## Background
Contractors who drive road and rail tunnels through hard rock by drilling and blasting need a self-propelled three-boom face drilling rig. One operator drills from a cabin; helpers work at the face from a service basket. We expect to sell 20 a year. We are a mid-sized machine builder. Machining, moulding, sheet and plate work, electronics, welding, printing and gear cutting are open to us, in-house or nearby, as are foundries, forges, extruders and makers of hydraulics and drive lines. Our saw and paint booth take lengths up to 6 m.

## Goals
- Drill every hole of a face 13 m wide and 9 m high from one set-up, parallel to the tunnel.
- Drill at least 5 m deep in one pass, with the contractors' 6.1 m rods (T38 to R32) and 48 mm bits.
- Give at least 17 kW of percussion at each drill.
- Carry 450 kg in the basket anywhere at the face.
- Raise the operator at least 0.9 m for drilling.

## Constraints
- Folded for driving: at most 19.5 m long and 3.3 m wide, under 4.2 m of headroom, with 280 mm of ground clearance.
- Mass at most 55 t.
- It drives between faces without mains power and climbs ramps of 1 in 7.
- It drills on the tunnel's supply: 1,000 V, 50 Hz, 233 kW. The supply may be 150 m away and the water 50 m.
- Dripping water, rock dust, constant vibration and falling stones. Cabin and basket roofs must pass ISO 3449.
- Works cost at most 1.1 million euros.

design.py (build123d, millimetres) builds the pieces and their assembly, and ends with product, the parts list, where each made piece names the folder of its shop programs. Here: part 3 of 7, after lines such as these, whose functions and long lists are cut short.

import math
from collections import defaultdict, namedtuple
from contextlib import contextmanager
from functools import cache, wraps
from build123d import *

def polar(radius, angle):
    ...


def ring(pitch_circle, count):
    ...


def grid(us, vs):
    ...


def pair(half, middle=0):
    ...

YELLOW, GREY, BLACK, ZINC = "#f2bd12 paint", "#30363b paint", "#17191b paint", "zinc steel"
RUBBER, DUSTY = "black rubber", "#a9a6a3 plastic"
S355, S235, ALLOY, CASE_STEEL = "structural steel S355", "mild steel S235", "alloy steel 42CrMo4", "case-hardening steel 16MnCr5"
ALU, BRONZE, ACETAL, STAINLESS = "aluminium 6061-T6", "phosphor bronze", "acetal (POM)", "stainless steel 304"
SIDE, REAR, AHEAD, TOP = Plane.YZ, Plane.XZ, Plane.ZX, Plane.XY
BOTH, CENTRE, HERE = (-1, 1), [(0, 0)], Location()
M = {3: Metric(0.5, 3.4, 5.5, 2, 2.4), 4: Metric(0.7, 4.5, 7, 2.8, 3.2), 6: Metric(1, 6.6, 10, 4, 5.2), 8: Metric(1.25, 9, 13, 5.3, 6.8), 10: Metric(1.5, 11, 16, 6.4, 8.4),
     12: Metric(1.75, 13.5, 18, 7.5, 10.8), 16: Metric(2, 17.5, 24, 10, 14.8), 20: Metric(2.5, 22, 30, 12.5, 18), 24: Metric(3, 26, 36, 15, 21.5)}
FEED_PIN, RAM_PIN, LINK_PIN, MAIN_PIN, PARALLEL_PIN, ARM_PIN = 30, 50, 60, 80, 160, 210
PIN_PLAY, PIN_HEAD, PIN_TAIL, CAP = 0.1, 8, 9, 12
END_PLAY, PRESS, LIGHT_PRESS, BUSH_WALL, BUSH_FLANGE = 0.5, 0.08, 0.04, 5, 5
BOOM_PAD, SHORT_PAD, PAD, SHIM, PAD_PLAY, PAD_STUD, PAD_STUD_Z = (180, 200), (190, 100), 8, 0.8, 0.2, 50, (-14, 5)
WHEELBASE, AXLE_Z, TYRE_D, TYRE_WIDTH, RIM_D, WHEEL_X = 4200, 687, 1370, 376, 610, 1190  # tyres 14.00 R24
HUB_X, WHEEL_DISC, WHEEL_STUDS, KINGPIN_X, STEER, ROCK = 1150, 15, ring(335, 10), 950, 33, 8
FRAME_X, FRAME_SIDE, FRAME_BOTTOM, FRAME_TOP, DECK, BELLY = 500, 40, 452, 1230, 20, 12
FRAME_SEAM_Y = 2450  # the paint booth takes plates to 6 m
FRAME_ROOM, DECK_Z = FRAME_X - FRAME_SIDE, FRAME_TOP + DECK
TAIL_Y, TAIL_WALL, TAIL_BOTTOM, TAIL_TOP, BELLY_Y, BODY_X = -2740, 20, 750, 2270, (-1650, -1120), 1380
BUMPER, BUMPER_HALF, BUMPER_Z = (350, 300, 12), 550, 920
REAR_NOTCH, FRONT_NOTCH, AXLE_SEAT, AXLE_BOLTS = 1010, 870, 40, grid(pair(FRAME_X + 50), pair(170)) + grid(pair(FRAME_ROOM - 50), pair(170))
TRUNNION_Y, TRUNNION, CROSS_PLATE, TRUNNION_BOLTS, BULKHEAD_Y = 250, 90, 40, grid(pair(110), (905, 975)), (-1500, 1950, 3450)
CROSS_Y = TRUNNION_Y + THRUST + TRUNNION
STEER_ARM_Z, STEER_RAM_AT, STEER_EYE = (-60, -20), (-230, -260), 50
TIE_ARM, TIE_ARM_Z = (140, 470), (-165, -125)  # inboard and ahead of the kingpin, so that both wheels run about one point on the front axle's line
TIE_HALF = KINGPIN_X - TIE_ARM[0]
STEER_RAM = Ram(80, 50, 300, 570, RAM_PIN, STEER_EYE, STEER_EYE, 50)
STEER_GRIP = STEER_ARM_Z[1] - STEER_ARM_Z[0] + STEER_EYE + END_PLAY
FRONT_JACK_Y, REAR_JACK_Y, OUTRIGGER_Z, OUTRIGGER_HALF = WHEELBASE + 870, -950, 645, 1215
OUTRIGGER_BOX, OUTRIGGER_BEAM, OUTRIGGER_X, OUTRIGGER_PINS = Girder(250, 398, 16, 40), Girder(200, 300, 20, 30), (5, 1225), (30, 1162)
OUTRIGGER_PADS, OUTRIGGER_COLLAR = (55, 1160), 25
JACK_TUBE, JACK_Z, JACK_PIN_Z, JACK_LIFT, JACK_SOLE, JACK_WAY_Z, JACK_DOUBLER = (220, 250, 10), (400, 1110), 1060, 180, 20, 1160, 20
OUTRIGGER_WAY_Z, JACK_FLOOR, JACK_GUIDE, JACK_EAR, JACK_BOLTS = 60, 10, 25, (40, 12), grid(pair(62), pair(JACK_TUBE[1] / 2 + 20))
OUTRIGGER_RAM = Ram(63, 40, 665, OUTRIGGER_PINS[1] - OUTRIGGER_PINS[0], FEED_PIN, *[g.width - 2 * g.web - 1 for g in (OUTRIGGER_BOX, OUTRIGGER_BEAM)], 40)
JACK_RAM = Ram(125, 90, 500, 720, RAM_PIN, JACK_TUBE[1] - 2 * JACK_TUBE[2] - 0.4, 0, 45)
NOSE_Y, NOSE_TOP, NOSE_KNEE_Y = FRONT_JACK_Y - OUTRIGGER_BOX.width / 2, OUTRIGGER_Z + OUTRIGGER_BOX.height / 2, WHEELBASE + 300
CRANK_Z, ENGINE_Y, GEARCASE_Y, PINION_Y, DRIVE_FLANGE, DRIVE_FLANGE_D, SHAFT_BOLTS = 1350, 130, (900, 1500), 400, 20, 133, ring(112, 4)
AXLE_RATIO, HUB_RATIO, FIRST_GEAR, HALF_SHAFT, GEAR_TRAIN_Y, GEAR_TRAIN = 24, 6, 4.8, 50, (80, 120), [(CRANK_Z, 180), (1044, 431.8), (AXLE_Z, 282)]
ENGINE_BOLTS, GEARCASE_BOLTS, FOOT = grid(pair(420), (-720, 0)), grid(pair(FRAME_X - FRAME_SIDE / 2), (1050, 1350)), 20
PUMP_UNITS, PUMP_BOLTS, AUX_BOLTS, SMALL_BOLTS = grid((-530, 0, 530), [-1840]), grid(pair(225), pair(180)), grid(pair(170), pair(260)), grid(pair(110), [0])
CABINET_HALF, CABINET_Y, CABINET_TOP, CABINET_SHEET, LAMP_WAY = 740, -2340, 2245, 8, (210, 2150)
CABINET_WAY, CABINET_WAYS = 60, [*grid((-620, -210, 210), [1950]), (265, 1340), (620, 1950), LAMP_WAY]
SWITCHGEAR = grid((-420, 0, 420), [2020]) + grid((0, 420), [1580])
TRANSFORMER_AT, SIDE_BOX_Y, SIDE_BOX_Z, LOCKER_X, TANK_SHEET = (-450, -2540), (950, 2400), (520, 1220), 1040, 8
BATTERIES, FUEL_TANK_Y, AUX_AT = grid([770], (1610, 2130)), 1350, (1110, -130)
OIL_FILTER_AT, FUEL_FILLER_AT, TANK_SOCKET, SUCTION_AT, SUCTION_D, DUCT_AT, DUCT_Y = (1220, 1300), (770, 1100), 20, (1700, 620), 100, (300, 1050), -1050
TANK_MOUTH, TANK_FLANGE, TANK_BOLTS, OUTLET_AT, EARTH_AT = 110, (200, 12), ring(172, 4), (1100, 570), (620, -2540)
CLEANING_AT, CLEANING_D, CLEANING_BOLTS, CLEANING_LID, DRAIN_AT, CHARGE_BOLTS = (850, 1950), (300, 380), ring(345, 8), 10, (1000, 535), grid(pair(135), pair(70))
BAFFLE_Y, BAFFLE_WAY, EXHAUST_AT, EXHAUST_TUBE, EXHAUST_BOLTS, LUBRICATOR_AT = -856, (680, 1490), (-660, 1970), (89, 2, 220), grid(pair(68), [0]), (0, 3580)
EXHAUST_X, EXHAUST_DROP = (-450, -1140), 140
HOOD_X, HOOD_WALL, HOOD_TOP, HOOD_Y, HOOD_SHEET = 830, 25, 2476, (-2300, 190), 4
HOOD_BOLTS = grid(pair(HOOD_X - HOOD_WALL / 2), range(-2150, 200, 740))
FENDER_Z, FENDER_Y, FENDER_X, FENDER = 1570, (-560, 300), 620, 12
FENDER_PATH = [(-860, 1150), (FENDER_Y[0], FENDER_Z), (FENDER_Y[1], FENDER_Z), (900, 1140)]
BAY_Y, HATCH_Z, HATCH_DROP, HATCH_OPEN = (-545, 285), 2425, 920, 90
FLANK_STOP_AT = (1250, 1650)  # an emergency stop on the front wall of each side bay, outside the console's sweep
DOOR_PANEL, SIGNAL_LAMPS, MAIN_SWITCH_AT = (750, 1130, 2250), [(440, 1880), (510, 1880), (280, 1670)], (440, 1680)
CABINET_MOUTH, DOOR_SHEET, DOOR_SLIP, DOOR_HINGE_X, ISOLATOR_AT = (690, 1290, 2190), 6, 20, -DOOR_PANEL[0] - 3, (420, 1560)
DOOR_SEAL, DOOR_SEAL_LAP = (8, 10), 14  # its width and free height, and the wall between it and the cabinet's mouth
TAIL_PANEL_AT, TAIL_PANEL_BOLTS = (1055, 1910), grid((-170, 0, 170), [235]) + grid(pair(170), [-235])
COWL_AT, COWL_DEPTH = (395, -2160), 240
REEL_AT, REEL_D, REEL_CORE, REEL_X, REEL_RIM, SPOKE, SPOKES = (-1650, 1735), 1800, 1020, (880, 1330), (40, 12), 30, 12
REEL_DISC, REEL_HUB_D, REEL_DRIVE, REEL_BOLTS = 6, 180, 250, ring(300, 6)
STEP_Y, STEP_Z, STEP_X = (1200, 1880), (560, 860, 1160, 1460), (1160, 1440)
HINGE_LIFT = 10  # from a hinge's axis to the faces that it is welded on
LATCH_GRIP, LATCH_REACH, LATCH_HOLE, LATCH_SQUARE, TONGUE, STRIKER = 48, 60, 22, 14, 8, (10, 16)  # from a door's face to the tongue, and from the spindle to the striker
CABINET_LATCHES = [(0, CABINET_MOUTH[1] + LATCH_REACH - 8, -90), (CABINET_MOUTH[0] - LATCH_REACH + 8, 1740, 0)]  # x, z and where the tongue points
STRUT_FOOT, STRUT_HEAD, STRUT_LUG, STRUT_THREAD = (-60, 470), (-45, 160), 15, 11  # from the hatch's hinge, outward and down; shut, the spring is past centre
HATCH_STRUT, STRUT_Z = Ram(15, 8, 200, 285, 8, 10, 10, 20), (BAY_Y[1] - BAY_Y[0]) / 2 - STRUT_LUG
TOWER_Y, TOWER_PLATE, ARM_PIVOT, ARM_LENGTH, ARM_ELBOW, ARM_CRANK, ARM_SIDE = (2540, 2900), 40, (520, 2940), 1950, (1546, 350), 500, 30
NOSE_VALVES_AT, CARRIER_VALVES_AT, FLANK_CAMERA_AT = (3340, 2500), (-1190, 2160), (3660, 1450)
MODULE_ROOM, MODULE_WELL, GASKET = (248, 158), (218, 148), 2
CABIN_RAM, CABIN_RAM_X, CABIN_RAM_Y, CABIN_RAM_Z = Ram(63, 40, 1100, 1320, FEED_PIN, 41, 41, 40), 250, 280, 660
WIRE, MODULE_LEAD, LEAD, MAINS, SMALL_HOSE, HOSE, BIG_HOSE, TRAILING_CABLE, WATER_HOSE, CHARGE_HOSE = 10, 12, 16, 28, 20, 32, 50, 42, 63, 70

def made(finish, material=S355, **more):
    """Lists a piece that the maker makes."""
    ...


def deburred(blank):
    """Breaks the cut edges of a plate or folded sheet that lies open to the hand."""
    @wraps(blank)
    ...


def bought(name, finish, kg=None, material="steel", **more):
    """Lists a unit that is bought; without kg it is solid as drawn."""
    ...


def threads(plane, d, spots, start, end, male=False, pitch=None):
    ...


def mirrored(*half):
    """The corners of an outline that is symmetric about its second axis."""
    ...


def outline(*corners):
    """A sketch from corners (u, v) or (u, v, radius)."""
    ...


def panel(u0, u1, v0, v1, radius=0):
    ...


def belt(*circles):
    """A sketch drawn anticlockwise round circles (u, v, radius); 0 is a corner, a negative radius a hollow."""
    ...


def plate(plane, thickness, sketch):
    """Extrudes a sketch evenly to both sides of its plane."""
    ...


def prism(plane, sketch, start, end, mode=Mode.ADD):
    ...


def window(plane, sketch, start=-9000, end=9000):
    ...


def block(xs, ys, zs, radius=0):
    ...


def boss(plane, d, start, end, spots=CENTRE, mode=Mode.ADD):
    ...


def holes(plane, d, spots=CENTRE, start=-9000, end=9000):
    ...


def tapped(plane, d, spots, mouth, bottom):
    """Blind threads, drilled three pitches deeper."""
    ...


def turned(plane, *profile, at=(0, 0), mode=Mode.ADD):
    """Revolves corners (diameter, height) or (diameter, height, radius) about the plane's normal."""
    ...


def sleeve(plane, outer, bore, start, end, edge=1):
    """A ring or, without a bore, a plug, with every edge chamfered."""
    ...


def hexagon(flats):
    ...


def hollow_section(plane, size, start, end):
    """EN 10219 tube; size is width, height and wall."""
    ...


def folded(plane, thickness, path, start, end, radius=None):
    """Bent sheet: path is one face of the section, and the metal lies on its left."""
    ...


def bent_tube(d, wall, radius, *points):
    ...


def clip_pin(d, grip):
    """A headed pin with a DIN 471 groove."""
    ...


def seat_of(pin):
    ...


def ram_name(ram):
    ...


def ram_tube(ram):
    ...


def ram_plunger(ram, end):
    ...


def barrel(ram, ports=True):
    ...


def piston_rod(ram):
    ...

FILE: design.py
@made(GREY)
@deburred
def make_frame_side():
    with BuildPart() as p:
        plate(SIDE, FRAME_SIDE, outline((TAIL_Y, FRAME_TOP), (TAIL_Y, TAIL_BOTTOM), (BELLY_Y[0], FRAME_BOTTOM, 40), (-620, FRAME_BOTTOM), (-450, REAR_NOTCH, 80), (450, REAR_NOTCH, 80),
                                        (620, FRAME_BOTTOM), (FRAME_SEAM_Y, FRAME_BOTTOM), (FRAME_SEAM_Y, FRAME_TOP)))
        tapped(TOP, 20, [(0, y) for _, y in GEARCASE_BOLTS[:2]], FRAME_TOP, FRAME_TOP - 36)
        holes(SIDE, SUCTION_D, [SUCTION_AT])  # for the oil tank's outlet or the battery leads
        tapped(SIDE.shift_origin((0, *SUCTION_AT)), 12, CHARGE_BOLTS, FRAME_SIDE / 2, FRAME_SIDE / 2 - 22)
        holes(SIDE, 20, [DRAIN_AT])
        holes(SIDE, 76, [(REAR_JACK_Y, JACK_WAY_Z)])  # for the jack's hoses
        holes(SIDE, HOSE, [OUTLET_AT])  # fuel or oil to the engine
    return p.part


@made(GREY)
@deburred
def make_bulkhead():
    with BuildPart() as p:
        plate(REAR, CROSS_PLATE, panel(*pair(FRAME_ROOM), FRAME_BOTTOM + 20, FRAME_TOP - 20))
        window(REAR, belt((0, 0, 110), (0, AXLE_Z, 110)))
        holes(REAR, 160, mirrored(DUCT_AT))
    return p.part


@made(GREY)
def make_axle_cross_plate():
    with BuildPart() as p:
        plate(REAR, CROSS_PLATE, outline(*mirrored((FRAME_ROOM, 860), (FRAME_ROOM, FRAME_TOP - 20), (330, FRAME_TOP - 20), (280, 1050, 40))))
        holes(REAR, M[24].clear, TRUNNION_BOLTS)
    return p.part


@made(GREY)
@deburred
def make_trunnion_bracket():
    with BuildPart() as p:
        plate(REAR, TRUNNION, belt((0, AXLE_Z, 160), (140, 1000, 20), (-140, 1000, 20)))
        holes(REAR, seat_of(ARM_PIN), [(0, AXLE_Z)])
        holes(REAR, 24, TRUNNION_BOLTS)
    return p.part


@made(GREY)
@deburred
def make_axle_seat():
    with BuildPart() as p:
        plate(TOP, AXLE_SEAT, panel(*pair(FRAME_X + 100), -220, 220, 20))
        window(TOP, panel(-300, 300, -180, 180, 40))
        holes(TOP, 24, AXLE_BOLTS)
    return p.part


@made(GREY)
@deburred
def make_rear_deck():
    with BuildPart() as p:
        plate(TOP, DECK, outline(*mirrored((HOOD_X, TAIL_Y), (HOOD_X, -900), (FENDER_X, -900, 20), (FENDER_X, 620, 20))))
        window(TOP, panel(-370, 370, -860, 170, 40))
        holes(TOP, 110, grid(pair(CABIN_RAM_X), [CABIN_RAM_Y]))
        holes(TOP, 200, grid(pair(265), [DUCT_Y]))
        holes(TOP, 10, [EARTH_AT])
        holes(TOP, 20, ENGINE_BOLTS + [(x + u, y + v) for x, y in PUMP_UNITS for u, v in PUMP_BOLTS])
        holes(TOP.shift_origin((*TRANSFORMER_AT, 0)), 8, SMALL_BOLTS)
    return p.part


@made(GREY)
@deburred
def make_front_deck():
    with BuildPart() as p:
        plate(TOP, DECK, panel(*pair(FRAME_X - 12), TOWER_Y[1] + TOWER_PLATE, NOSE_KNEE_Y))
        holes(TOP, 200, [(0, 3200)])
        holes(TOP.shift_origin((*LUBRICATOR_AT, 0)), 8, SMALL_BOLTS)
    return p.part


@made(GREY, S235)
@deburred
def make_belly_plate():
    with BuildPart() as p:
        folded(SIDE, BELLY, [(BELLY_Y[1], FRAME_BOTTOM), (BELLY_Y[0], FRAME_BOTTOM), (TAIL_Y + 11, TAIL_BOTTOM - 3)], *pair(BODY_X), 24)
    return p.part


@made(GREY)
@deburred
def make_tail_wall():
    with BuildPart() as p:
        plate(REAR, TAIL_WALL, outline(*mirrored((BODY_X, TAIL_BOTTOM - 15), (BODY_X, 2030, 100), (1280, TAIL_TOP, 40))))
        window(REAR, panel(-CABINET_MOUTH[0], *CABINET_MOUTH, 20))
        for s in BOTH:
            x, z = s * TAIL_PANEL_AT[0], TAIL_PANEL_AT[1]
            window(REAR, panel(*pair(170, x), *pair(190, z), 20))
            window(REAR, panel(*pair(170, x), 1250, 1420, 40))  # the cable and the water hose leave here
            holes(REAR, 10, [(x + u, z + v) for u, v in TAIL_PANEL_BOLTS])
    return p.part


@made(GREY)
def make_bumper():
    with BuildPart() as p:
        hollow_section(SIDE, BUMPER, *pair(BUMPER_HALF))
        holes(TOP, 50, [(0, -80)])  # for a tow pin
    return p.part


@made(GREY)
@deburred
def make_bumper_cap():
    with BuildPart() as p:
        plate(SIDE, 10, panel(*pair(BUMPER[0] / 2 - 6), *pair(BUMPER[1] / 2 - 6), 18))
    return p.part


@made("#6d7073 paint")
@deburred
def make_reel_skirt():
    with BuildPart() as p:
        plate(SIDE, 20, outline((TAIL_Y - TAIL_WALL, 2010), (TAIL_Y - TAIL_WALL, TAIL_BOTTOM - 15), (BELLY_Y[0], FRAME_BOTTOM - BELLY), (-850, FRAME_BOTTOM - BELLY, 30), (-850, 1120, 20), (-970, 1120, 20),
                                (-1130, 880, 200), (-1600, 680, 400), (-2560, 1030, 200), (-2560, 2010, 40)))
        window(SIDE, panel(-1200, -1110, 540, 680, 20))
    return p.part


def girder_flange(girder, start, end):
    plate(TOP, girder.flange, panel(start, end, *pair(girder.width / 2)))


def girder_web(girder, start, end):
    plate(REAR, girder.web, panel(start, end, *pair(girder.height / 2 - girder.flange)))


@made(GREY)
@deburred
def make_outrigger_box_flange():
    with BuildPart() as p:
        girder_flange(OUTRIGGER_BOX, *pair(OUTRIGGER_HALF))
        holes(TOP, PAD_STUD, grid(pair(OUTRIGGER_PADS[1]), [0]))
    return p.part


@made(GREY)
@deburred
def make_outrigger_box_web():
    with BuildPart() as p:
        girder_web(OUTRIGGER_BOX, *pair(OUTRIGGER_HALF))
        holes(REAR, PAD_STUD, grid(pair(OUTRIGGER_PADS[1]), [0]))
        holes(REAR, FEED_PIN, grid(pair(OUTRIGGER_PINS[0]), [0]))
        holes(REAR, 60, [(0, OUTRIGGER_WAY_Z)])  # for the cylinders' hoses behind, and a spanner ahead
    return p.part


@made(GREY)
@deburred
def make_outrigger_collar():
    y, z = OUTRIGGER_BOX.width / 2, OUTRIGGER_BOX.height / 2
    with BuildPart() as p:
        plate(SIDE, OUTRIGGER_COLLAR, outline(*mirrored((y - 10, z), (y, z + 10, 6), (y + 10, z, 6), (y, z - 10), (y, -z), (y + 20, -z), (y + 40, z + 80, 40))))
    return p.part


@made(GREY)
def make_outrigger_gusset():
    with BuildPart() as p:
        plate(TOP, 20, outline((20, 0), (450, 0), (450, -20), (20, -280), (0, -280), (0, -20)))
    return p.part


SIDE_PAD_X = OUTRIGGER_PADS[0] + 60  # clear of the notch


@made(GREY)
@deburred
def make_outrigger_beam_flange():
    with BuildPart() as p:
        girder_flange(OUTRIGGER_BEAM, *OUTRIGGER_X)
        holes(TOP, PAD_STUD, [(OUTRIGGER_PADS[0], 0)])
    return p.part


@made(GREY)
def make_outrigger_beam_web():
    with BuildPart() as p:
        girder_web(OUTRIGGER_BEAM, *OUTRIGGER_X)
        window(REAR, panel(-50, OUTRIGGER_PINS[0] + 28, -30, OUTRIGGER_WAY_Z + 30, 25))  # clears the cylinder's eye and hoses
        holes(REAR, PAD_STUD, [(SIDE_PAD_X, 0)])
        holes(REAR, FEED_PIN, [(OUTRIGGER_PINS[1], 0)])
    return p.part


@made("steel", ALLOY)
def make_outrigger_box_pin():
    return clip_pin(FEED_PIN, OUTRIGGER_BOX.width)


@made("steel", ALLOY)
def make_outrigger_beam_pin():
    with BuildPart() as p:  # driven in flush, as it passes the pads
        sleeve(TOP, FEED_PIN + LIGHT_PRESS, 0, *pair(OUTRIGGER_BEAM.width / 2 - 1))
    return p.part


@bought(ram_name(OUTRIGGER_RAM), GREY, 12)
def make_outrigger_barrel():
    return barrel(OUTRIGGER_RAM)


@bought(ram_name(OUTRIGGER_RAM), "chrome", 13)
def make_outrigger_rod():
    return piston_rod(OUTRIGGER_RAM)


@made(GREY)
def make_jack_housing():
    with BuildPart() as p:
        hollow_section(TOP, JACK_TUBE, *JACK_Z)
        holes(REAR, RAM_PIN, [(0, JACK_PIN_Z)])
    return p.part


@made(GREY)
def make_jack_doubler():
    with BuildPart() as p:  # with the wall it bears the pin at 100 MPa
        plate(REAR, JACK_DOUBLER, outline(*mirrored((45, JACK_PIN_Z - 130, 20), (85, JACK_PIN_Z - 40, 20), (85, JACK_Z[1]))))
        holes(REAR, RAM_PIN, [(0, JACK_PIN_Z)])
    return p.part


@made("steel", ALLOY)
def make_jack_pin():
    return clip_pin(RAM_PIN, JACK_TUBE[1] + 2 * JACK_DOUBLER)

@made(GREY)
@deburred
def make_jack_cap():
    with BuildPart() as p:
        plate(TOP, 10, panel(*pair(JACK_TUBE[0] / 2 + 8), *pair(JACK_TUBE[1] / 2 + JACK_DOUBLER + 8), 20))
        holes(TOP, 54, [(-70, 0)])
    return p.part


@made(GREY)
@deburred
def make_jack_guide():
    with BuildPart() as p:
        plate(TOP, JACK_GUIDE, panel(*pair(JACK_TUBE[0] / 2 + 8), *pair(JACK_TUBE[1] / 2 + JACK_EAR[0]), 20))
        holes(TOP, ram_tube(JACK_RAM) + PIN_PLAY)
        holes(TOP, 12, JACK_BOLTS)
    return p.part


@made(GREY)
def make_jack_ear():
    with BuildPart() as p:
        block(pair(88), (JACK_TUBE[1] / 2, JACK_TUBE[1] / 2 + JACK_EAR[0]), (0, JACK_EAR[1]))
        holes(TOP, M[12].clear, JACK_BOLTS[1::2])
    return p.part


JACK_NAME = ram_name(JACK_RAM) + " and a tempered 42CrMo4 rod"  # the rated load on the foot's edge bends the rod to 420 MPa of the 650 that it bears


@bought(JACK_NAME, GREY, 37)
def make_jack_barrel():
    return barrel(JACK_RAM, ports=False)


@bought(JACK_NAME, "chrome", 31)
def make_jack_rod():
    spigot = AHEAD.offset(JACK_RAM.closed) * clip_pin(RAM_PIN, JACK_FLOOR)
    with BuildPart() as p:
        ram_plunger(JACK_RAM, JACK_RAM.closed)
        add(spigot)
    return p.part


@made(GREY)
def make_jack_foot():
    socket, recess = JACK_RAM.rod + 0.4, JACK_SOLE - JACK_FLOOR
    with BuildPart() as p:
        turned(TOP, (66, 0), (238, 0), (238, 16), (130, 42), (socket + 2, 42), (socket, 41), (socket, JACK_SOLE), (RAM_PIN, JACK_SOLE), (RAM_PIN, recess), (66, recess))
    return p.part


# ---- Axles, wheels and drive line
FRONT_AXLE = "rigid planetary drive axle 40 t, with differential lock and spring-applied wet disc brakes"
REAR_AXLE = "steering planetary drive axle 16 t, with greased trunnions and wet disc brakes"
WHEEL = "wheel with mining tyre 14.00 R24"
ENGINE = "six-cylinder diesel engine 173 kW at 2300 rpm, with CAN control unit, radiator, exhaust filter, starter motor, alternator and pump for steering, brakes and positioning"
GEARCASE = "powershift gearbox with torque converter, drop box and CAN shift valves"


def axle_beam(half):
    prism(SIDE, panel(-110, 110, -110, 110, 50), *pair(half))
    turned(SIDE, (0, -330), (210, -330), (400, -160), (430, -100), (430, 100), (400, 160), (210, 330), (0, 330))


def drive_flange(depth=60):
    """A unit's shaft end, along z from the face of its case."""
    boss(TOP, 59.9, -depth, 0.5)
    boss(TOP, DRIVE_FLANGE_D, 0.5, DRIVE_FLANGE)
    holes(TOP, 12, SHAFT_BOLTS, 0, DRIVE_FLANGE)


def shaft_end(depth=PINION_Y - HALF_SHAFT / 2 - 0.5):
    with BuildPart() as p:
        drive_flange(depth)
    return p.part


FLANGE_THREADS = threads(TOP, 12, SHAFT_BOLTS, DRIVE_FLANGE, 0.5)


@bought(FRONT_AXLE, GREY, 1150)
def make_front_axle():
    top = FRONT_NOTCH - AXLE_SEAT - AXLE_Z
    with BuildPart() as p:
        turned(SIDE, (0, 1000), (340, 1000), (340, 1079.5), (120, 1079.5), (120, 1250), (0, 1250))
        block((370, 590), pair(210), (top - 45, top))
        mirror(about=SIDE)
        axle_beam(1000)
        boss(REAR, 200, 0, PINION_Y)
        holes(REAR, 60, CENTRE, -5, PINION_Y)
        holes(SIDE, HALF_SHAFT + 2)
        holes(TOP, M[24].clear, AXLE_BOLTS)
    return p.part


@bought(REAR_AXLE, GREY, 800)
def make_rear_axle():
    edge, rock = FRAME_X + 25, math.radians(ROCK)
    with BuildPart() as p:
        prism(REAR, outline((760, -100), (850, -185), (995, -185), (995, -130.5), (860, -130.5), (860, 130.5), (995, 130.5), (995, 185), (850, 185), (760, 100)), -45, 45)
        for s in BOTH:
            boss(TOP, 59.9, s * 45, s * 131, [(KINGPIN_X, 0)])
        block((edge - 60, edge), pair(50), (0, (REAR_NOTCH - AXLE_Z - edge * math.sin(rock)) / math.cos(rock)))  # meets the frame at full rock
        mirror(about=SIDE)
        axle_beam(790)
        boss(REAR, 250, *pair(TRUNNION_Y))
        boss(AHEAD, ARM_PIN - PIN_PLAY, -CROSS_Y, PINION_Y)
        holes(AHEAD, 60, CENTRE, -5, PINION_Y)
        holes(SIDE, HALF_SHAFT + 0.1)
        block(pair(45, STEER_RAM_AT[0]), (STEER_RAM_AT[1] - 45, 0), STEER_ARM_Z, 30)
        holes(TOP, RAM_PIN, [STEER_RAM_AT])
    return p.part


def knuckle(side):
    with BuildPart() as p:
        boss(TOP, 140, -130, 130)
        turned(SIDE, *[(d, side * (x - KINGPIN_X)) for d, x in ((0, 990), (200, 990), (240, 1079.5), (120, 1079.5), (120, 1250), (0, 1250))])
        block(pair(45), (STEER_RAM_AT[1] - 45, 0), STEER_ARM_Z, 40)
        plate(SIDE, 80, outline((0, -130), (100, -130), (160, TIE_ARM_Z[0]), (240, TIE_ARM_Z[0]), (240, TIE_ARM_Z[1]), (120, -70), (0, -70)))
        prism(TOP, belt((0, 220, 45), (-side * TIE_ARM[0], TIE_ARM[1], 45)), *TIE_ARM_Z)
        holes(TOP, 60)
        holes(SIDE, HALF_SHAFT + 2)
        window(TOP, outline((0, 35), (-side * 80, 90), (-side * 80, -90), (0, -35)), *pair(HALF_SHAFT / 2 + 2))
        holes(TOP, RAM_PIN, [(-side * TIE_ARM[0], TIE_ARM[1]), (0, STEER_RAM_AT[1])])
    return p.part


@bought(REAR_AXLE, GREY, 70)
def make_left_knuckle():
    return knuckle(-1)


@bought(REAR_AXLE, GREY, 70)
def make_right_knuckle():
    return knuckle(1)


def wheel_hub(shaft, joint=None):
    with BuildPart() as p:
        turned(TOP, (120.1, -70), (300, -70), (390, -40), (390, 0), (280, 0), (280, 150), (240, 180), (0, 180), (0, -shaft), (HALF_SHAFT, -shaft), (HALF_SHAFT, 100.5), (120.1, 100.5))
        holes(TOP, 20, WHEEL_STUDS, -36, 0)
        if joint:  # the bell of a constant-velocity joint
            with Locations((0, 0, -joint)):
                Sphere(HALF_SHAFT / 2 + 0.2, mode=Mode.SUBTRACT)
    return p.part


@bought(FRONT_AXLE, GREY, 110, threads=threads(TOP, 20, WHEEL_STUDS, 0, -36))
def make_front_hub():
    return wheel_hub(HUB_X - 0.2)


@bought(REAR_AXLE, GREY, 110, threads=threads(TOP, 20, WHEEL_STUDS, 0, -36))
def make_rear_hub():
    return wheel_hub(HUB_X - KINGPIN_X - 16, HUB_X - KINGPIN_X)


@bought(REAR_AXLE, "steel", 30)
def make_rear_half_shafts():
    with BuildPart() as p:
        boss(SIDE, HALF_SHAFT, *pair(KINGPIN_X - 60))
        boss(SIDE, 40, *pair(KINGPIN_X))
        with Locations(SIDE.offset(-KINGPIN_X), SIDE.offset(KINGPIN_X)):
            Sphere(HALF_SHAFT / 2)
    return p.part


@bought(FRONT_AXLE, "steel", 3.6, threads=FLANGE_THREADS)
def make_front_pinion():
    return shaft_end()


@bought(REAR_AXLE, "steel", 3.6, threads=FLANGE_THREADS)
def make_rear_pinion():
    return shaft_end()


@bought(WHEEL, GREY, 95)
def make_rim():
    a, b = pair(140, WHEEL_X - HUB_X)
    with BuildPart() as p:
        turned(TOP, (280.4, 0), (RIM_D - 24, 0), (RIM_D - 24, a - 12), (RIM_D + 70, a - 12), (RIM_D + 70, a), (RIM_D, a), (RIM_D, b), (RIM_D + 70, b), (RIM_D + 70, b + 12), (RIM_D - 24, b + 12),
               (RIM_D - 24, WHEEL_DISC), (280.4, WHEEL_DISC))
        holes(TOP, M[20].clear, WHEEL_STUDS)
    return p.part


@bought(WHEEL, "black rubber", 190, "rubber")
def make_tyre():
    half = TYRE_WIDTH / 2
    wall = [(RIM_D, 140), (RIM_D + 72, 140), (820, half - 14), (980, half), (TYRE_D - 140, half), (TYRE_D - 70, half - 10), (TYRE_D - 20, half - 35), (TYRE_D, half - 70)]
    with BuildPart() as p:
        turned(TOP, *[(d, -z) for d, z in wall], *reversed(wall))
        for s in BOTH:
            with Locations((0, 0, s * 120)), PolarLocations(TYRE_D / 2, 20, 4.5 * s):
                Box(110, 50, 200, mode=Mode.SUBTRACT)
    return p.part


@made(GREY)
@deburred
def make_tie_rod():
    with BuildPart() as p:
        plate(TOP, STEER_EYE, belt((-TIE_HALF, 0, 48), (TIE_HALF, 0, 48)))
        holes(TOP, RAM_PIN, grid(pair(TIE_HALF), [0]))
    return p.part


@made("steel", ALLOY)
def make_steering_pin():
    return clip_pin(RAM_PIN, STEER_GRIP)


@bought(ram_name(STEER_RAM), GREY, 13)
def make_steering_barrel():
    return barrel(STEER_RAM)


@bought(ram_name(STEER_RAM), "chrome", 9)
def make_steering_rod():
    return piston_rod(STEER_RAM)


@bought(ENGINE, "#55606a paint", 696)
def make_engine():
    with BuildPart() as p:
        block(pair(190), (-760, 40), (1080, 1900), 30)
        block(pair(140), (-740, 0), (1900, 2020), 40)  # rocker cover
        block(pair(330), (-850, -770), (1300, 2200), 10)  # radiator
        boss(REAR, 400, 750, 780, [(0, 1750)])
        boss(AHEAD, 460, 0, ENGINE_Y, [(CRANK_Z, 0)])  # flywheel housing
        boss(AHEAD, 130, -700, -50, [(1800, 230), (1800, -230)])  # manifolds
        boss(AHEAD, 260, -730, -100, [(1970, 300), (1970, -300)])  # air cleaner and exhaust filter
        boss(SIDE, EXHAUST_TUBE[0] - 2 * EXHAUST_TUBE[1] - 0.3, -500, -400, [EXHAUST_AT])
        holes(SIDE, 78, [EXHAUST_AT], -500, -320)
        for y in {y for _, y in ENGINE_BOLTS}:
            block(pair(455), pair(35, y), (DECK_Z, DECK_Z + FOOT))
        holes(TOP, M[20].clear, ENGINE_BOLTS, DECK_Z, DECK_Z + FOOT)
        holes(AHEAD, 60, [(CRANK_Z, 0)], ENGINE_Y - 60.5, ENGINE_Y)
    return p.part


@bought(ENGINE, "steel", 3.6, threads=FLANGE_THREADS)
def make_engine_output():
    return shaft_end(60)


@made("stainless steel", STAINLESS)
def make_exhaust_pipe():
    with BuildPart() as p:  # it slides on the filter's spigot and blows down, away from cabin and steps
        bent_tube(*EXHAUST_TUBE, (EXHAUST_X[0], 0, 0), (EXHAUST_X[1], 0, 0), (EXHAUST_X[1] - EXHAUST_DROP, 0, -EXHAUST_DROP))
    return p.part


@made("stainless steel", STAINLESS)
def make_exhaust_flange():
    with BuildPart() as p:
        prism(SIDE, belt((0, 0, 65), (*EXHAUST_BOLTS[1], 16), (0, 0, 65), (*EXHAUST_BOLTS[0], 16)), -6, 0)
        holes(SIDE, EXHAUST_TUBE[0] + 0.2)
        holes(SIDE, M[8].clear, EXHAUST_BOLTS)
    return p.part


@made(GREY, S235)
def make_radiator_baffle():
    x, z = BAFFLE_WAY
    with BuildPart() as p:  # it parts the air that the fan draws from the air that it has warmed
        plate(REAR, HOOD_SHEET, panel(*pair(HOOD_X - HOOD_WALL), DECK_Z, HOOD_TOP - 2))
        window(REAR, panel(-315, 315, 1315, 2185, 10))
        for s in BOTH:  # for the hoses
            window(REAR, belt((s * 460, z, 85), (s * x, z, 85)))
    return p.part


@bought(GEARCASE, "#55606a paint", 378)
def make_transmission():
    back, front = GEARCASE_Y
    with BuildPart() as p:
        prism(REAR, belt((0, AXLE_Z, 170), (150, 1200, 150), (0, CRANK_Z, 115), (-150, 1200, 150)), -front, -back)
        for y in {y for _, y in GEARCASE_BOLTS}:
            block(pair(FRAME_X + 10), pair(40, y), (FRAME_TOP, FRAME_TOP + FOOT))
        holes(TOP, M[20].clear, GEARCASE_BOLTS)
        holes(AHEAD, 60, [(CRANK_Z, 0)], back, back + GEAR_TRAIN_Y[0])
        holes(AHEAD, 60, [(GEAR_TRAIN[1][0], 0)], back + GEAR_TRAIN_Y[0] - 41, back + GEAR_TRAIN_Y[1] + 41)
        for z, d in GEAR_TRAIN:
            holes(AHEAD, d + 6, [(z, 0)], back + GEAR_TRAIN_Y[0] - 0.2, back + GEAR_TRAIN_Y[1] + 0.2)
        holes(REAR, 60, [(0, AXLE_Z)])
    return p.part


@bought(GEARCASE, "steel", 11, threads=FLANGE_THREADS)
def make_transmission_input():
    with BuildPart() as p:
        drive_flange(GEAR_TRAIN_Y[1])
        boss(TOP, GEAR_TRAIN[0][1], *[-y for y in GEAR_TRAIN_Y])
    return p.part


@bought(GEARCASE, "steel", 45)
def make_transmission_idler():
    with BuildPart() as p:
        boss(AHEAD, GEAR_TRAIN[1][1], *GEAR_TRAIN_Y)
        boss(AHEAD, 59.9, GEAR_TRAIN_Y[0] - 40, GEAR_TRAIN_Y[1] + 40)
    return p.part


GEARCASE_LENGTH = GEARCASE_Y[1] - GEARCASE_Y[0]


@bought(GEARCASE, "steel", 36, threads=FLANGE_THREADS + threads(TOP, 12, SHAFT_BOLTS, -GEARCASE_LENGTH - DRIVE_FLANGE, -GEARCASE_LENGTH - 0.5))
def make_transmission_output():
    with BuildPart() as p:
        drive_flange()
        mirror(about=TOP.offset(-GEARCASE_LENGTH / 2))
        boss(TOP, 59.9, -GEARCASE_LENGTH, 0)
        boss(TOP, GEAR_TRAIN[2][1], *[y - GEARCASE_LENGTH for y in GEAR_TRAIN_Y])
    return p.part


def cardan_shaft(span):
    length = span - 2 * DRIVE_FLANGE
    half = [(0, 0), (DRIVE_FLANGE_D, 0), (DRIVE_FLANGE_D, 12), (70, 12), (70, 60), (84, 70), (84, 130), (60, 140), (76, 170)]
    with BuildPart() as p:
        turned(TOP, *half, *[(d, length - z) for d, z in reversed(half)])
        holes(TOP, M[12].clear, SHAFT_BOLTS)
    return p.part


@bought("cardan shaft 730 long, 133 mm flanges", BLACK, 18)
def make_engine_shaft():
    return cardan_shaft(GEARCASE_Y[0] - ENGINE_Y)


@bought("cardan shaft 460 long, 133 mm flanges", BLACK, 14)
def make_rear_propeller_shaft():
    return cardan_shaft(GEARCASE_Y[0] - PINION_Y)


@bought("cardan shaft 2260 long, 133 mm flanges", BLACK, 42)
def make_front_propeller_shaft():
    return cardan_shaft(WHEELBASE - PINION_Y - GEARCASE_Y[1])


# ---- Power units, tanks and switchgear


@bought("pump unit: motor 75 kW 1000 V 50 Hz with impact, positioning and rotation pumps, 250 bar", "#3d5a78 paint", 720)
def make_pump_unit():
    shaft = (290, 0)
    with BuildPart() as p:
        turned(AHEAD, (0, -460), (320, -460), (400, -420), (400, 380), (500, 380), (500, 410), (260, 520), (0, 520), at=shaft)
        block(pair(110), (520, 740), (180, 420), 20)
        block(pair(85), (740, 870), (210, 380), 20)
        boss(AHEAD, 120, 870, 950, [shaft])
        block(pair(120), (60, 300), (470, 600), 15)  # terminal box
        block(pair(150), pair(220), (0, 170))
        block(pair(255), pair(220), (0, FOOT))
        holes(TOP, M[20].clear, PUMP_BOLTS)
    return p.part


def skid():
    block(pair(195), pair(290), (0, FOOT))
    holes(TOP, M[12].clear, AUX_BOLTS)


@bought("screw compressor 26 l/s at 9 bar with hydraulic motor and 80 l air receiver", "#8d9296 paint", 170)
def make_compressor():
    with BuildPart() as p:
        skid()
        block(pair(140), pair(230), (FOOT, 400), 20)
        turned(AHEAD, (0, -390), (160, -390), (270, -360), (305, -310), (305, 310), (270, 360), (160, 390), (0, 390), at=(540, 0))
    return p.part


@bought("water booster pump 300 l/min at 15 bar with hydraulic motor and tube oil cooler", "#3d5a78 paint", 160)
def make_booster_and_cooler():
    with BuildPart() as p:
        skid()
        turned(TOP, (0, FOOT), (260, FOOT), (260, 120), (180, 140), (180, 480), (230, 490), (230, 530), (130, 540), (130, 720), (0, 720), at=(0, -140))
        turned(TOP, (0, FOOT), (240, FOOT), (240, 70), (200, 70), (200, 700), (240, 700), (240, 760, 30), (0, 760), at=(0, 140))
    return p.part


def boxed_unit(length, height):
    """A case between two bolting ears."""
    with BuildPart() as p:
        block(pair(125), pair(20), (0, 10))
        block(pair(90), pair(length / 2), (0, height - 25), 8)
        block(pair(70), pair(length / 2 - 40), (0, height), 8)
        holes(TOP, M[8].clear, SMALL_BOLTS)
    return p.part


@bought("motor starter 1000 V 80 A: fuses, contactor with 24 V coil and electronic overload relay", "grey plastic", 8, "PC")
def make_motor_starter():
    return boxed_unit(300, 190)


@bought("main circuit breaker 1000 V 250 A with earth fault and phase sequence relays", "black plastic", 9, "PC")
def make_main_breaker():
    shaft = ISOLATOR_AT[1] - SWITCHGEAR[-1][1]
    with BuildPart() as p:
        add(boxed_unit(340, 160))
        window(TOP, belt((0, shaft, 5.1), (-DOOR_SLIP, shaft + DOOR_SLIP, 6)), 145, 160)  # the fork for the handle's shaft
    return p.part


@bought("battery charger 230 V to 24 V 60 A with fuses and two-channel safety relay", "aluminium", 6, "aluminium")
def make_charger():
    return boxed_unit(280, 130)


@bought("transformer 8 kVA, 1000 V to 230 V, fused on both sides", "#55606a paint", 70)
def make_transformer():
    return boxed_unit(320, 360)


@bought("battery 12 V 125 Ah with 250 A terminal fuse", "black plastic", 36, "PP")
def make_battery():
    return boxed_unit(490, 220)


@bought("rock drill lubricator: 10 l tank and 24 V dosing pump that mists the air line", "#8d9296 paint", 18)
def make_lubricator():
    return boxed_unit(240, 340)


@bought("charge pump 600 l/min at 1.5 bar, motor 2.2 kW 230 V, DN 100 flange with O-ring and shut-off valve", "#3d5a78 paint", 42)
def make_charge_pump():
    with BuildPart() as p:  # it stands under the oil's level and feeds the three pump units above it
        prism(SIDE, panel(-160, 160, -95, 95, 20), 0, FOOT)
        turned(SIDE, (0, 0), (140, 0), (140, 90), (220, 100), (220, 180), (170, 190), (170, 360, 15), (0, 360))
        boss(REAR, 80, 0, 140, [(140, 0)])
        block((45, 65), pair(10), (0, 190))  # the valve's lever
        holes(SIDE, SUCTION_D, CENTRE, 0, 170)
        holes(REAR, 56, [(140, 0)], 0, 140)
        holes(SIDE, M[12].clear, CHARGE_BOLTS)
    return p.part


@bought("magnetic drain plug M20 with bonded seal", ZINC, threads=threads(TOP, 20, CENTRE, 0, -20, True))
def make_drain_plug():
    with BuildPart() as p:
        turned(TOP, (0, -20), (20, -20), (20, 0), (30, 0), (30, 4), (0, 4))
        prism(TOP, hexagon(19), 4, 14)
    return p.part


def side_box(outer):
    """Floor, outer wall and top of a box that the frame's side closes."""
    low, high = SIDE_BOX_Z
    folded(REAR, TANK_SHEET, [(FRAME_X, high), (outer - TANK_SHEET, high), (outer - TANK_SHEET, low), (FRAME_X, low)], -SIDE_BOX_Y[1], -SIDE_BOX_Y[0])


def side_box_wall(outer, rim):
    (low, high), bend = SIDE_BOX_Z, 1.5 * TANK_SHEET
    with BuildPart() as p:
        plate(REAR, TANK_SHEET, outline((FRAME_X, low - rim), (outer - TANK_SHEET + rim, low - rim, bend), (outer - TANK_SHEET + rim, high + rim, bend), (FRAME_X, high + rim)))
    return p.part


@made(GREY, S235)
@deburred
def make_oil_tank():
    with BuildPart() as p:  # 755 l and air above it
        side_box(BODY_X)
        holes(TOP, TANK_MOUTH, [OIL_FILTER_AT], SIDE_BOX_Z[1] - 1)
        holes(TOP, CLEANING_D[0], [CLEANING_AT], SIDE_BOX_Z[1] - 1)
    return p.part


@made(GREY, S235)
@deburred
def make_oil_tank_end():
    return side_box_wall(BODY_X, 14)


@made(GREY, S235)
def make_tank_socket():
    with BuildPart() as p:
        boss(TOP, TANK_FLANGE[0] + 20, 0, TANK_SOCKET)
        holes(TOP, TANK_MOUTH)
        holes(TOP, 10, TANK_BOLTS)
    return p.part


def cleaning_disc(thickness, bolt, shut=False):
    with BuildPart() as p:
        boss(TOP, CLEANING_D[1], 0, thickness)
        holes(TOP, bolt, CLEANING_BOLTS)
        if not shut:
            holes(TOP, CLEANING_D[0])
    return p.part


@made(GREY, S235)
def make_cleaning_socket():
    return cleaning_disc(TANK_SOCKET, 10)


@made(RUBBER, "rubber NBR")
def make_cleaning_gasket():
    return cleaning_disc(GASKET, M[10].clear)


@made(GREY, S235)
def make_cleaning_lid():
    return cleaning_disc(CLEANING_LID, M[10].clear, shut=True)


def tank_fitting(depth, height):
    d, flange = TANK_FLANGE
    with BuildPart() as p:
        turned(TOP, (60, -depth), (TANK_MOUTH - 6, -depth), (TANK_MOUTH - 6, 0), (d, 0), (d, flange), (140, flange), (140, height, 10), (0, height), (0, 20), (60, 20))
        holes(TOP, M[10].clear, TANK_BOLTS)
    return p.part


@bought("in-tank return filter 600 l/min, 16 um, with gasket, filler, breather, level and temperature switch", "aluminium", 9, "aluminium")
def make_oil_filter():
    return tank_fitting(400, 190)


@bought("flanged fuel filler with gasket, strainer and vented cap", "aluminium", 2, "aluminium")
def make_fuel_filler():
    return tank_fitting(80, 60)


@made(GREY, S235)
@deburred
def make_side_locker():
    with BuildPart() as p:  # 150 l of fuel behind the partition, the batteries ahead of it
        side_box(LOCKER_X)
        window(TOP, panel(FRAME_X + 120, LOCKER_X - 120, FUEL_TANK_Y + 10, SIDE_BOX_Y[1] - 20, 5), SIDE_BOX_Z[1] - 1)
        holes(TOP, TANK_MOUTH, [FUEL_FILLER_AT], SIDE_BOX_Z[1] - 1)
        holes(TOP, 8, [(x + u, y) for x, y in BATTERIES for u, _ in SMALL_BOLTS], 0, SIDE_BOX_Z[0] + 1)
    return p.part


@made(GREY, S235)
@deburred
def make_locker_end():
    return side_box_wall(LOCKER_X, 14)


@made(GREY, S235)
def make_locker_partition():
    return side_box_wall(LOCKER_X, 0)


@made(YELLOW, S235)
@deburred
def make_step_stringer():
    with BuildPart() as p:
        plate(REAR, 10, outline((LOCKER_X, 620), (STEP_X[0], 490), (STEP_X[1] + 20, 490, 30), (STEP_X[1] + 20, 1490, 30), (STEP_X[0] - 10, 1490, 30), (STEP_X[0] - 10, 1200, 30), (LOCKER_X, 1150)))
        for z in STEP_Z[:3]:
            window(REAR, panel(STEP_X[0] + 40, STEP_X[1] - 40, z + 40, z + 220, 30))
    return p.part


@made(YELLOW, S235)
@deburred
def make_step_tread():
    with BuildPart() as p:
        folded(REAR, 4, [(STEP_X[0] + 10, -40), (STEP_X[0] + 10, 0), (STEP_X[1], 0), (STEP_X[1], -40)], -STEP_Y[1], -STEP_Y[0])
        holes(TOP, 50, grid(pair(60, 1305), range(STEP_Y[0] + 100, STEP_Y[1], 160)))
    return p.part


@made(YELLOW, S235)
@deburred
def make_step_riser():
    with BuildPart() as p:  # it keeps feet from the cabin's ladder, which passes behind it
        prism(SIDE, panel(*STEP_Y, STEP_Z[0] - 60, STEP_Z[-1] + 20), STEP_X[0], STEP_X[0] + 3)
    return p.part


# ---- Covers


@made(GREY)
@deburred
def make_hood_wall():
    with BuildPart() as p:
        plate(SIDE, HOOD_WALL, outline((TAIL_Y, DECK_Z), (-900, DECK_Z), (-660, FENDER_Z + FENDER), (HOOD_Y[1], FENDER_Z + FENDER), (HOOD_Y[1], HOOD_TOP), (HOOD_Y[0], HOOD_TOP, 20), (TAIL_Y, TAIL_TOP)))
        window(SIDE, panel(-480, 90, 1700, 2340, 40))
        holes(SIDE, 100, [REEL_AT, EXHAUST_AT])  # the exhaust leaves on the left; on the right the air cleaner breathes here
        holes(SIDE.shift_origin((0, *EXHAUST_AT)), 8, EXHAUST_BOLTS)
        valve_wall_holes(SIDE.shift_origin((0, *CARRIER_VALVES_AT)))
        holes(SIDE, 40, [(CABINET_Y - 260, LAMP_WAY[1])])
        holes(SIDE.shift_origin((0, *REEL_AT)), 16, REEL_BOLTS)
        tapped(TOP, 10, [(0, y) for x, y in HOOD_BOLTS if x > 0], HOOD_TOP, HOOD_TOP - 20)
    return p.part


@made(GREY, S235)
@deburred
def make_hood_top():
    with BuildPart() as p:
        folded(SIDE, HOOD_SHEET, [(TAIL_Y, TAIL_TOP), (HOOD_Y[0], HOOD_TOP), (HOOD_Y[1], HOOD_TOP)], *pair(HOOD_X))
        holes(TOP, M[10].clear, HOOD_BOLTS)
        holes(TOP, M[12].clear, grid((-COWL_AT[0], 0, COWL_AT[0]), [COWL_AT[1]]))
        for y in (*range(-1900, -900, 100), *range(-800, 100, 100)):  # cooling air, in behind the baffle and out ahead of it
            window(TOP, panel(-450, 450, y, y + 40, 15))
    return p.part


@made(GREY, S235)
@deburred
def make_hood_front():
    with BuildPart() as p:
        plate(REAR, 10, panel(*pair(HOOD_X), FENDER_Z + FENDER, HOOD_TOP))
    return p.part


@made(GREY, S235)
@deburred
def make_lamp_cowl():
    with BuildPart() as p:
        folded(REAR, 6, [(-275, 0), (-225, 265), (225, 265), (275, 0)], *pair(COWL_DEPTH / 2), 40)
    return p.part


@made(GREY, S235)
@deburred
def make_cowl_back():
    with BuildPart() as p:
        plate(REAR, 6, outline(*mirrored((281, 0), (230, 271, 46))))
    return p.part


@made(GREY, S235)
@deburred
def make_rear_fender():
    with BuildPart() as p:
        folded(SIDE, FENDER, FENDER_PATH, *pair((BODY_X - FENDER_X) / 2 - 3))
        for s in BOTH:  # drilled to fit either side
            holes(TOP.shift_origin((s * (AUX_AT[0] - (BODY_X + FENDER_X) / 2 + 3), AUX_AT[1], 0)), 12, AUX_BOLTS)
    return p.part


@made(GREY)
def make_wheel_house():
    with BuildPart() as p:
        plate(SIDE, 12, outline((-830, DECK_Z), (600, DECK_Z), (600, 1365), (FENDER_Y[1], FENDER_Z + FENDER), (FENDER_Y[0] - 20, FENDER_Z + FENDER)))
    return p.part


@made(GREY, S235)
@deburred
def make_front_fender():
    with BuildPart() as p:
        folded(SIDE, 8, [(-700, 300), (-610, 480), (-300, 735), (300, 735), (610, 480), (700, 300)], *pair((BODY_X - FRAME_X) / 2), 40)
    return p.part


@made(GREY, S235)
@deburred
def make_side_bay():
    low = FENDER_Z + FENDER
    with BuildPart() as p:
        folded(SIDE, HOOD_SHEET, [(BAY_Y[0], low), (BAY_Y[0], HOOD_TOP), (BAY_Y[1], HOOD_TOP), (BAY_Y[1], low)], *pair((BODY_X - HOOD_X) / 2 - 3))
        holes(REAR, M[12].clear, grid(pair(FLANK_STOP_AT[0] - (BODY_X + HOOD_X) / 2 + 3), FLANK_STOP_AT[1:]), end=0)  # drilled to fit either side
    return p.part


@made(GREY, S235)
@deburred
def make_hatch_rail():
    with BuildPart() as p:
        plate(SIDE, 6, panel(BAY_Y[0] - HOOD_SHEET, BAY_Y[1] + HOOD_SHEET, HATCH_Z + 3, HOOD_TOP + HOOD_SHEET, 4))
    return p.part


@made(GREY, S235)
@deburred
def make_side_hatch():
    half, skin = (BAY_Y[1] - BAY_Y[0]) / 2 + 130, -HINGE_LIFT - 2
    with BuildPart() as p:
        folded(REAR, 2, [(skin - 35, half), (skin, half), (skin, -half), (skin - 35, -half)], -HATCH_DROP, -3)
        for y in range(250, 800, 90):
            window(SIDE, panel(y, y + 24, -280, 280, 10))
        window(SIDE, panel(HATCH_DROP - 75, HATCH_DROP - 40, -70, 70, 15))  # hand hold
    return p.part


HINGE = "weld-on friction hinge 120 mm, 4 Nm, with 90 degree stop"


@bought(HINGE, BLACK, 0.25)
def make_hinge_fixed_leaf():
    with BuildPart() as p:
        boss(TOP, 18, -60, 0)
        boss(TOP, 9.9, 0, 60.5)
        boss(TOP, 18, 60.5, 64)
        block((-HINGE_LIFT, -6), (-50, -2), (-60, 0))
    return p.part


@bought(HINGE, BLACK, 0.2)
def make_hinge_moving_leaf():
    with BuildPart() as p:
        boss(TOP, 18, 0.2, 60.3)
        block((-HINGE_LIFT, -6), (2, 50), (0.2, 60.3))
        prism(TOP, outline((0, 3), (0, -3), (14, -3), (14, -HINGE_LIFT), (24, -HINGE_LIFT), (24, 3)), 0.2, 60.3)  # stop
        holes(TOP, 10)
    return p.part


STRUT = "gas strut 700 N, 200 mm stroke, 285 mm closed, 8 mm eyes"


def strut_eye(y, shoulder):
    plate(SIDE, HATCH_STRUT.base_eye - 0.2, belt((y, 0, 8), (shoulder, 0, 4)))
    holes(SIDE, HATCH_STRUT.pin + PIN_PLAY, [(y, 0)])


@bought(STRUT, BLACK, 0.158)
def make_gas_spring_tube():
    strut = HATCH_STRUT
    mouth = strut.closed - strut.neck - 3
    with BuildPart() as p:
        turned(AHEAD, (0, strut.neck), (18, strut.neck), (18, mouth), (strut.rod + 0.1, mouth), (strut.rod + 0.1, mouth - 20), (strut.bore, mouth - 20), (strut.bore, strut.neck + 12), (0, strut.neck + 12))
        strut_eye(0, strut.neck + 2)
    return p.part


@bought(STRUT, "chrome", 0.115)
def make_gas_spring_rod():
    strut = HATCH_STRUT
    with BuildPart() as p:
        boss(AHEAD, strut.bore - 0.1, strut.neck + 12, strut.neck + 22)
        boss(AHEAD, strut.rod, strut.neck + 12, strut.closed - 10)
        strut_eye(strut.closed, strut.closed - 16)
    return p.part


@bought("shoulder screw ISO 7379 8 x 10, M6", "blackened steel", threads=threads(TOP, 6, CENTRE, 0, -STRUT_THREAD, True))
def make_shoulder_screw():
    with BuildPart() as p:
        turned(TOP, (0, -STRUT_THREAD), (6, -STRUT_THREAD), (6, 0), (8, 0), (8, 10), (13, 10), (13, 15.5), (0, 15.5))
        window(TOP, hexagon(4), 12, 16)
    return p.part


@made(GREY, S235)
def make_strut_lug():
    foot = -STRUT_HEAD[0] - HINGE_LIFT - 2
    with BuildPart() as p:
        prism(TOP, belt((0, 0, 11), (foot, -15, 0), (foot, 15, 0)), 0, STRUT_LUG)
        holes(TOP, 6)
    return p.part


LATCH = "weld-on quarter-turn lever latch with friction spring and padlock eye"


@bought(LATCH, BLACK, 0.25)
def make_latch_rose():
    with BuildPart() as p:
        block(pair(25), pair(25), (0, 20), 4)
        block((-24, -16), (8, 16), (20, 30))  # stops
        block((8, 16), (-24, -16), (20, 30))
        holes(TOP, 20)
        holes(TOP, 28, CENTRE, 6, 12)
    return p.part


@bought(LATCH, BLACK, 0.35, threads=threads(TOP, 8, CENTRE, -LATCH_GRIP - TONGUE, 20 - LATCH_GRIP - TONGUE))
def make_latch_lever():
    end = -LATCH_GRIP - TONGUE
    with BuildPart() as p:
        boss(TOP, 20 - PIN_PLAY, -LATCH_GRIP, 34)
        boss(TOP, 27.8, 6.1, 11.9)
        block((-120, 0), pair(8), (24, 34), 3)
        block(pair(LATCH_SQUARE / 2), pair(LATCH_SQUARE / 2), (end, -LATCH_GRIP), 1)
        holes(TOP, 8, CENTRE, end, end + 20)
    return p.part


@made(ZINC, S235)
def make_latch_tongue():
    with BuildPart() as p:  # its tail is the inside handle
        prism(TOP, belt((0, 0, 18), (LATCH_REACH, 0, 10), (0, 0, 18), (-90, 0, 10)), -TONGUE, 0)
        window(TOP, panel(*pair(LATCH_SQUARE / 2 + 0.05), *pair(LATCH_SQUARE / 2 + 0.05), 0.5))
    return p.part


@made(GREY, S235)
def make_striker():
    thickness, height = STRIKER
    with BuildPart() as p:  # its ramps lead the tongue in against the gasket
        prism(TOP, outline((0, -30), (height - 5, -30), (height, -10), (height, 10), (height - 5, 30), (0, 30)), 0, thickness)
    return p.part


@made(GREY, S235)
def make_cabinet():
    with BuildPart() as p:
        folded(TOP, CABINET_SHEET, [(-CABINET_HALF, TAIL_Y), (-CABINET_HALF, CABINET_Y), (CABINET_HALF, CABINET_Y), (CABINET_HALF, TAIL_Y)], DECK_Z, CABINET_TOP)
        holes(REAR, 8, [(x + u, z) for x, z in SWITCHGEAR for u, _ in SMALL_BOLTS])
        holes(REAR, CABINET_WAY, CABINET_WAYS)
    return p.part


def grommet(hole, sheet, bore):
    lip, waist = hole + 4, hole + 0.4
    with BuildPart() as p:
        turned(TOP, (bore, 3), (lip + 4, 3), (lip + 4, 0), (waist, 0), (waist, -sheet), (lip, -sheet), (hole - 1, -sheet - 4), (bore, -sheet - 4))
    return p.part


@bought(f"sealing grommet, EPDM, for a {MAINS} mm cable and a 60 mm hole in 8 mm sheet", RUBBER, None, "rubber EPDM")
def make_cabinet_grommet():
    return grommet(CABINET_WAY, CABINET_SHEET, MAINS)


@bought(f"sealing grommet, EPDM, for a {TRAILING_CABLE} mm cable and a 60 mm hole in 8 mm sheet", RUBBER, None, "rubber EPDM")
def make_supply_grommet():
    return grommet(CABINET_WAY, CABINET_SHEET, TRAILING_CABLE)


@bought(f"sealing grommet, EPDM, for a {LEAD} mm cable and a 60 mm hole in 8 mm sheet", RUBBER, None, "rubber EPDM")
def make_loom_grommet():
    return grommet(CABINET_WAY, CABINET_SHEET, LEAD)


@made(GREY, S235)
def make_cabinet_roof():
    with BuildPart() as p:
        plate(TOP, CABINET_SHEET, panel(*pair(CABINET_HALF + 15), TAIL_Y, CABINET_Y + 15))
    return p.part


@made(GREY, S235)
@deburred
def make_cabinet_door():
    half, low, high = DOOR_PANEL
    face = SIDE.offset(-HINGE_LIFT).shift_origin((-HINGE_LIFT, -DOOR_HINGE_X, 0))
    with BuildPart() as p:
        prism(face, panel(-half, half, low, high, 15), -DOOR_SHEET, 0)
        holes(face, M[12].clear, [*SIGNAL_LAMPS, MAIN_SWITCH_AT, ISOLATOR_AT])
        holes(face, LATCH_HOLE, [latch[:2] for latch in CABINET_LATCHES])
    return p.part


@made(GREY, S235)
@deburred
def make_hinge_strip():
    with BuildPart() as p:
        prism(REAR, panel(-55, 0, *DOOR_PANEL[1:], 3), 0, 2 * DOOR_SHEET)
    return p.part


@made(GREY, S235)
def make_door_stop():
    with BuildPart() as p:  # the upper one also sheds water
        prism(REAR, panel(*pair(DOOR_PANEL[0]), *pair(10), 3), 0, DOOR_SHEET)
    return p.part

@made(RUBBER, "foam")
def make_door_gasket():
    half, low, high = CABINET_MOUTH
    outer, inner = (panel(*pair(half + lap), low - lap, high + lap, 20 + lap) for lap in (DOOR_SEAL_LAP + DOOR_SEAL[0], DOOR_SEAL_LAP))
    with BuildPart() as p:  # soft closed-cell EPDM sponge, which the latches squeeze until the door lies on its stops
        prism(REAR, outer, 0, DOOR_SEAL[1])
        window(REAR, inner)
    return p.part


@made(GREY, S235)
@deburred
def make_tail_panel():
    with BuildPart() as p:
        plate(REAR, 4, panel(-205, 205, -260, 260, 15))
        holes(REAR, M[10].clear, TAIL_PANEL_BOLTS)
        holes(REAR, M[12].clear, [(0, 130)])
        for x in pair(120):
            window(REAR, panel(*pair(22, x), -160, 50, 15))
    return p.part


STUD = {"threads": threads(TOP, 12, CENTRE, 0, -20, True)}


def studded(width, height, depth):
    block(pair(width / 2), pair(height / 2), (0, depth), min(width, height) / 5)
    boss(TOP, 12, -20, 0)


def signal_lamp():
    with BuildPart() as p:
        turned(TOP, (0, -20), (12, -20), (12, 0), (44, 0), (44, 24, 16), (0, 24))
    return p.part


@bought("signal lamp red, 24 V 1 W, M12 neck", "#e0202c plastic", 0.05, "PC", **STUD)
def make_red_lamp():
    return signal_lamp()


@bought("signal lamp green, 24 V 1 W, M12 neck", "#30b050 plastic", 0.05, "PC", **STUD)
def make_green_lamp():
    return signal_lamp()


@bought("signal lamp white, 24 V 1 W, M12 neck", "#dfe0ff plastic", 0.05, "PC", **STUD)
def make_white_lamp():
    return signal_lamp()


@bought("LED tail lamp 24 V 5 W, M12 stud", "#5a1518 plastic", 0.5, "PC", **STUD)
def make_tail_lamp():
    with BuildPart() as p:
        studded(230, 80, 35)
    return p.part


@bought("emergency stop station 68 x 68, 40 mm head, 2 NC, M12 stud", "#c0281e plastic", 0.2, "PC", **STUD)
def make_emergency_stop():
    with BuildPart() as p:
        studded(68, 68, 53)
        turned(TOP, (0, 53), (24, 53), (24, 75), (40, 75), (40, 90, 8), (0, 90))
    return p.part


@bought("rotary handle with shaft for the main breaker, lockable, door-interlocked, M12 neck", "#c0281e plastic", 0.5, "PC", **STUD)
def make_isolator_handle():
    with BuildPart() as p:  # handle and shaft as one piece, switched on
        studded(76, 76, 18)
        block(pair(10), (-30, 60), (18, 50), 6)
        boss(TOP, 10, -282, 0)
    return p.part


@bought("LED work lamp 24 V 80 W, M12 stud", BLACK, 3, "aluminium", **STUD)
def make_work_lamp():
    with BuildPart() as p:
        studded(60, 40, 35)
        prism(REAR, panel(-120, 120, 30, 145, 35), -40, 40)
        window(REAR, panel(-108, 108, 42, 133, 25), -40, -35)
    return p.part


@bought("round LED driving lamp 24 V 20 W, M12 stud", "#d8dadc paint", 0.7, "aluminium", **STUD)
def make_spot_lamp():
    with BuildPart() as p:
        studded(40, 40, 45)
        turned(AHEAD, (0, -30), (70, -30), (100, 0), (100, 40), (88, 40), (88, 35), (0, 35), at=(88, 0))
    return p.part


@bought("driving camera 24 V 3 W, M12 stud", BLACK, 1, "aluminium", **STUD)
def make_camera():
    with BuildPart() as p:
        studded(50, 50, 110)
        block(pair(60), pair(60), (100, 220), 15)
        boss(REAR, 60, 0, 75, [(0, 160)])
    return p.part


# ---- Reels, about z from the hood's wall
CABLE_DRIVE = "reel hub drive: hydraulic motor 2 kNm with brake, bearings and slip rings 1000 V 250 A"
HOSE_DRIVE = "reel hub drive: hydraulic motor 2 kNm with brake, bearings and 2 inch water swivel"
REEL_THREADS = threads(TOP, 16, REEL_BOLTS, REEL_DRIVE, REEL_DRIVE - 25)
REEL_INNER, REEL_OUTER = (x - HOOD_X for x in REEL_X)


def reel_motor():
    with BuildPart() as p:
        turned(TOP, (60, 0), (350, 0), (350, 20), (240, 20), (240, REEL_DRIVE - 25.5), (120, REEL_DRIVE - 25.5), (120, 120), (180, 120), (180, 60), (60, 60))
        holes(TOP, M[16].clear, REEL_BOLTS)
    return p.part


def reel_rotor():
    with BuildPart() as p:
        turned(TOP, (60, 60.2), (179, 60.2), (179, 119.8), (119.9, 119.8), (119.9, REEL_DRIVE - 25), (350, REEL_DRIVE - 25), (350, REEL_DRIVE), (60, REEL_DRIVE))
        holes(TOP, 16, REEL_BOLTS)
        holes(TOP, 42, [(v, u) for u, v in REEL_BOLTS])  # a socket reaches the motor's bolts through these
    return p.part


@bought(CABLE_DRIVE, GREY, 55)
def make_cable_reel_motor():
    return reel_motor()


@bought(CABLE_DRIVE, GREY, 28, threads=REEL_THREADS)
def make_cable_reel_rotor():
    return reel_rotor()


@bought(HOSE_DRIVE, GREY, 52)
def make_hose_reel_motor():
    return reel_motor()


@bought(HOSE_DRIVE, GREY, 26, threads=REEL_THREADS)
def make_hose_reel_rotor():
    return reel_rotor()


@made(GREY, S235)
def make_reel_core():
    with BuildPart() as p:
        boss(TOP, REEL_CORE, REEL_INNER + REEL_DISC / 2, REEL_OUTER - REEL_DISC / 2)
        holes(TOP, REEL_CORE - 2 * REEL_DISC)
    return p.part


@made(GREY)
@deburred
def make_reel_web():
    with BuildPart() as p:
        boss(TOP, REEL_CORE - 2 * REEL_DISC - 0.36, REEL_DRIVE, REEL_DRIVE + 12)
        holes(TOP, M[16].clear, REEL_BOLTS)
        holes(TOP, 200, ring(680, 6))
        holes(TOP, 100)  # for the water hose with its ferrule
    return p.part


@made(GREY, S235)
@deburred
def make_reel_flange():
    rim = REEL_D / 2 - REEL_RIM[1]
    with BuildPart() as p:
        boss(TOP, 2 * rim - 0.36, *pair(REEL_DISC / 2))
        holes(TOP, REEL_CORE - 100)
        for k in range(SPOKES):
            angle = 360 * k / SPOKES
            window(TOP, outline(*[(*polar(r, angle + a), 20) for r, a in ((550, 2.5), (rim - 20, 1.5), (rim - 20, 28.5), (550, 27.5))]))
    return p.part


@made("#6d7073 paint", S235)
@deburred
def make_reel_rim():
    with BuildPart() as p:
        boss(TOP, REEL_D, *pair(REEL_RIM[0] / 2))
        holes(TOP, REEL_D - 2 * REEL_RIM[1])
    return p.part


@made("#6d7073 paint", S235)
def make_reel_spoke():
    with BuildPart() as p:
        hollow_section(SIDE, (SPOKE, SPOKE, 3), 62, REEL_D / 2 - REEL_RIM[1] - 10)
    return p.part


@made(GREY, S235)
@deburred
def make_reel_boss():
    with BuildPart() as p:
        boss(TOP, REEL_HUB_D + 40, 0, REEL_DISC)
        holes(TOP, 60)
    return p.part


def coil(strand, layers):
    start, outer, turns = REEL_INNER + 25, REEL_CORE + 2 * strand * layers, 380 // strand
    crests = [corner for k in range(turns) for corner in ((outer - strand * 0.6, start + k * strand), *[(outer, start + (k + part) * strand) for part in (0.3, 0.7)])]
    end = start + strand * turns
    with BuildPart() as p:  # the turns as one ribbed pack
        turned(TOP, (REEL_CORE, start), *crests, (outer - strand * 0.6, end), (REEL_CORE, end))
    return p.part
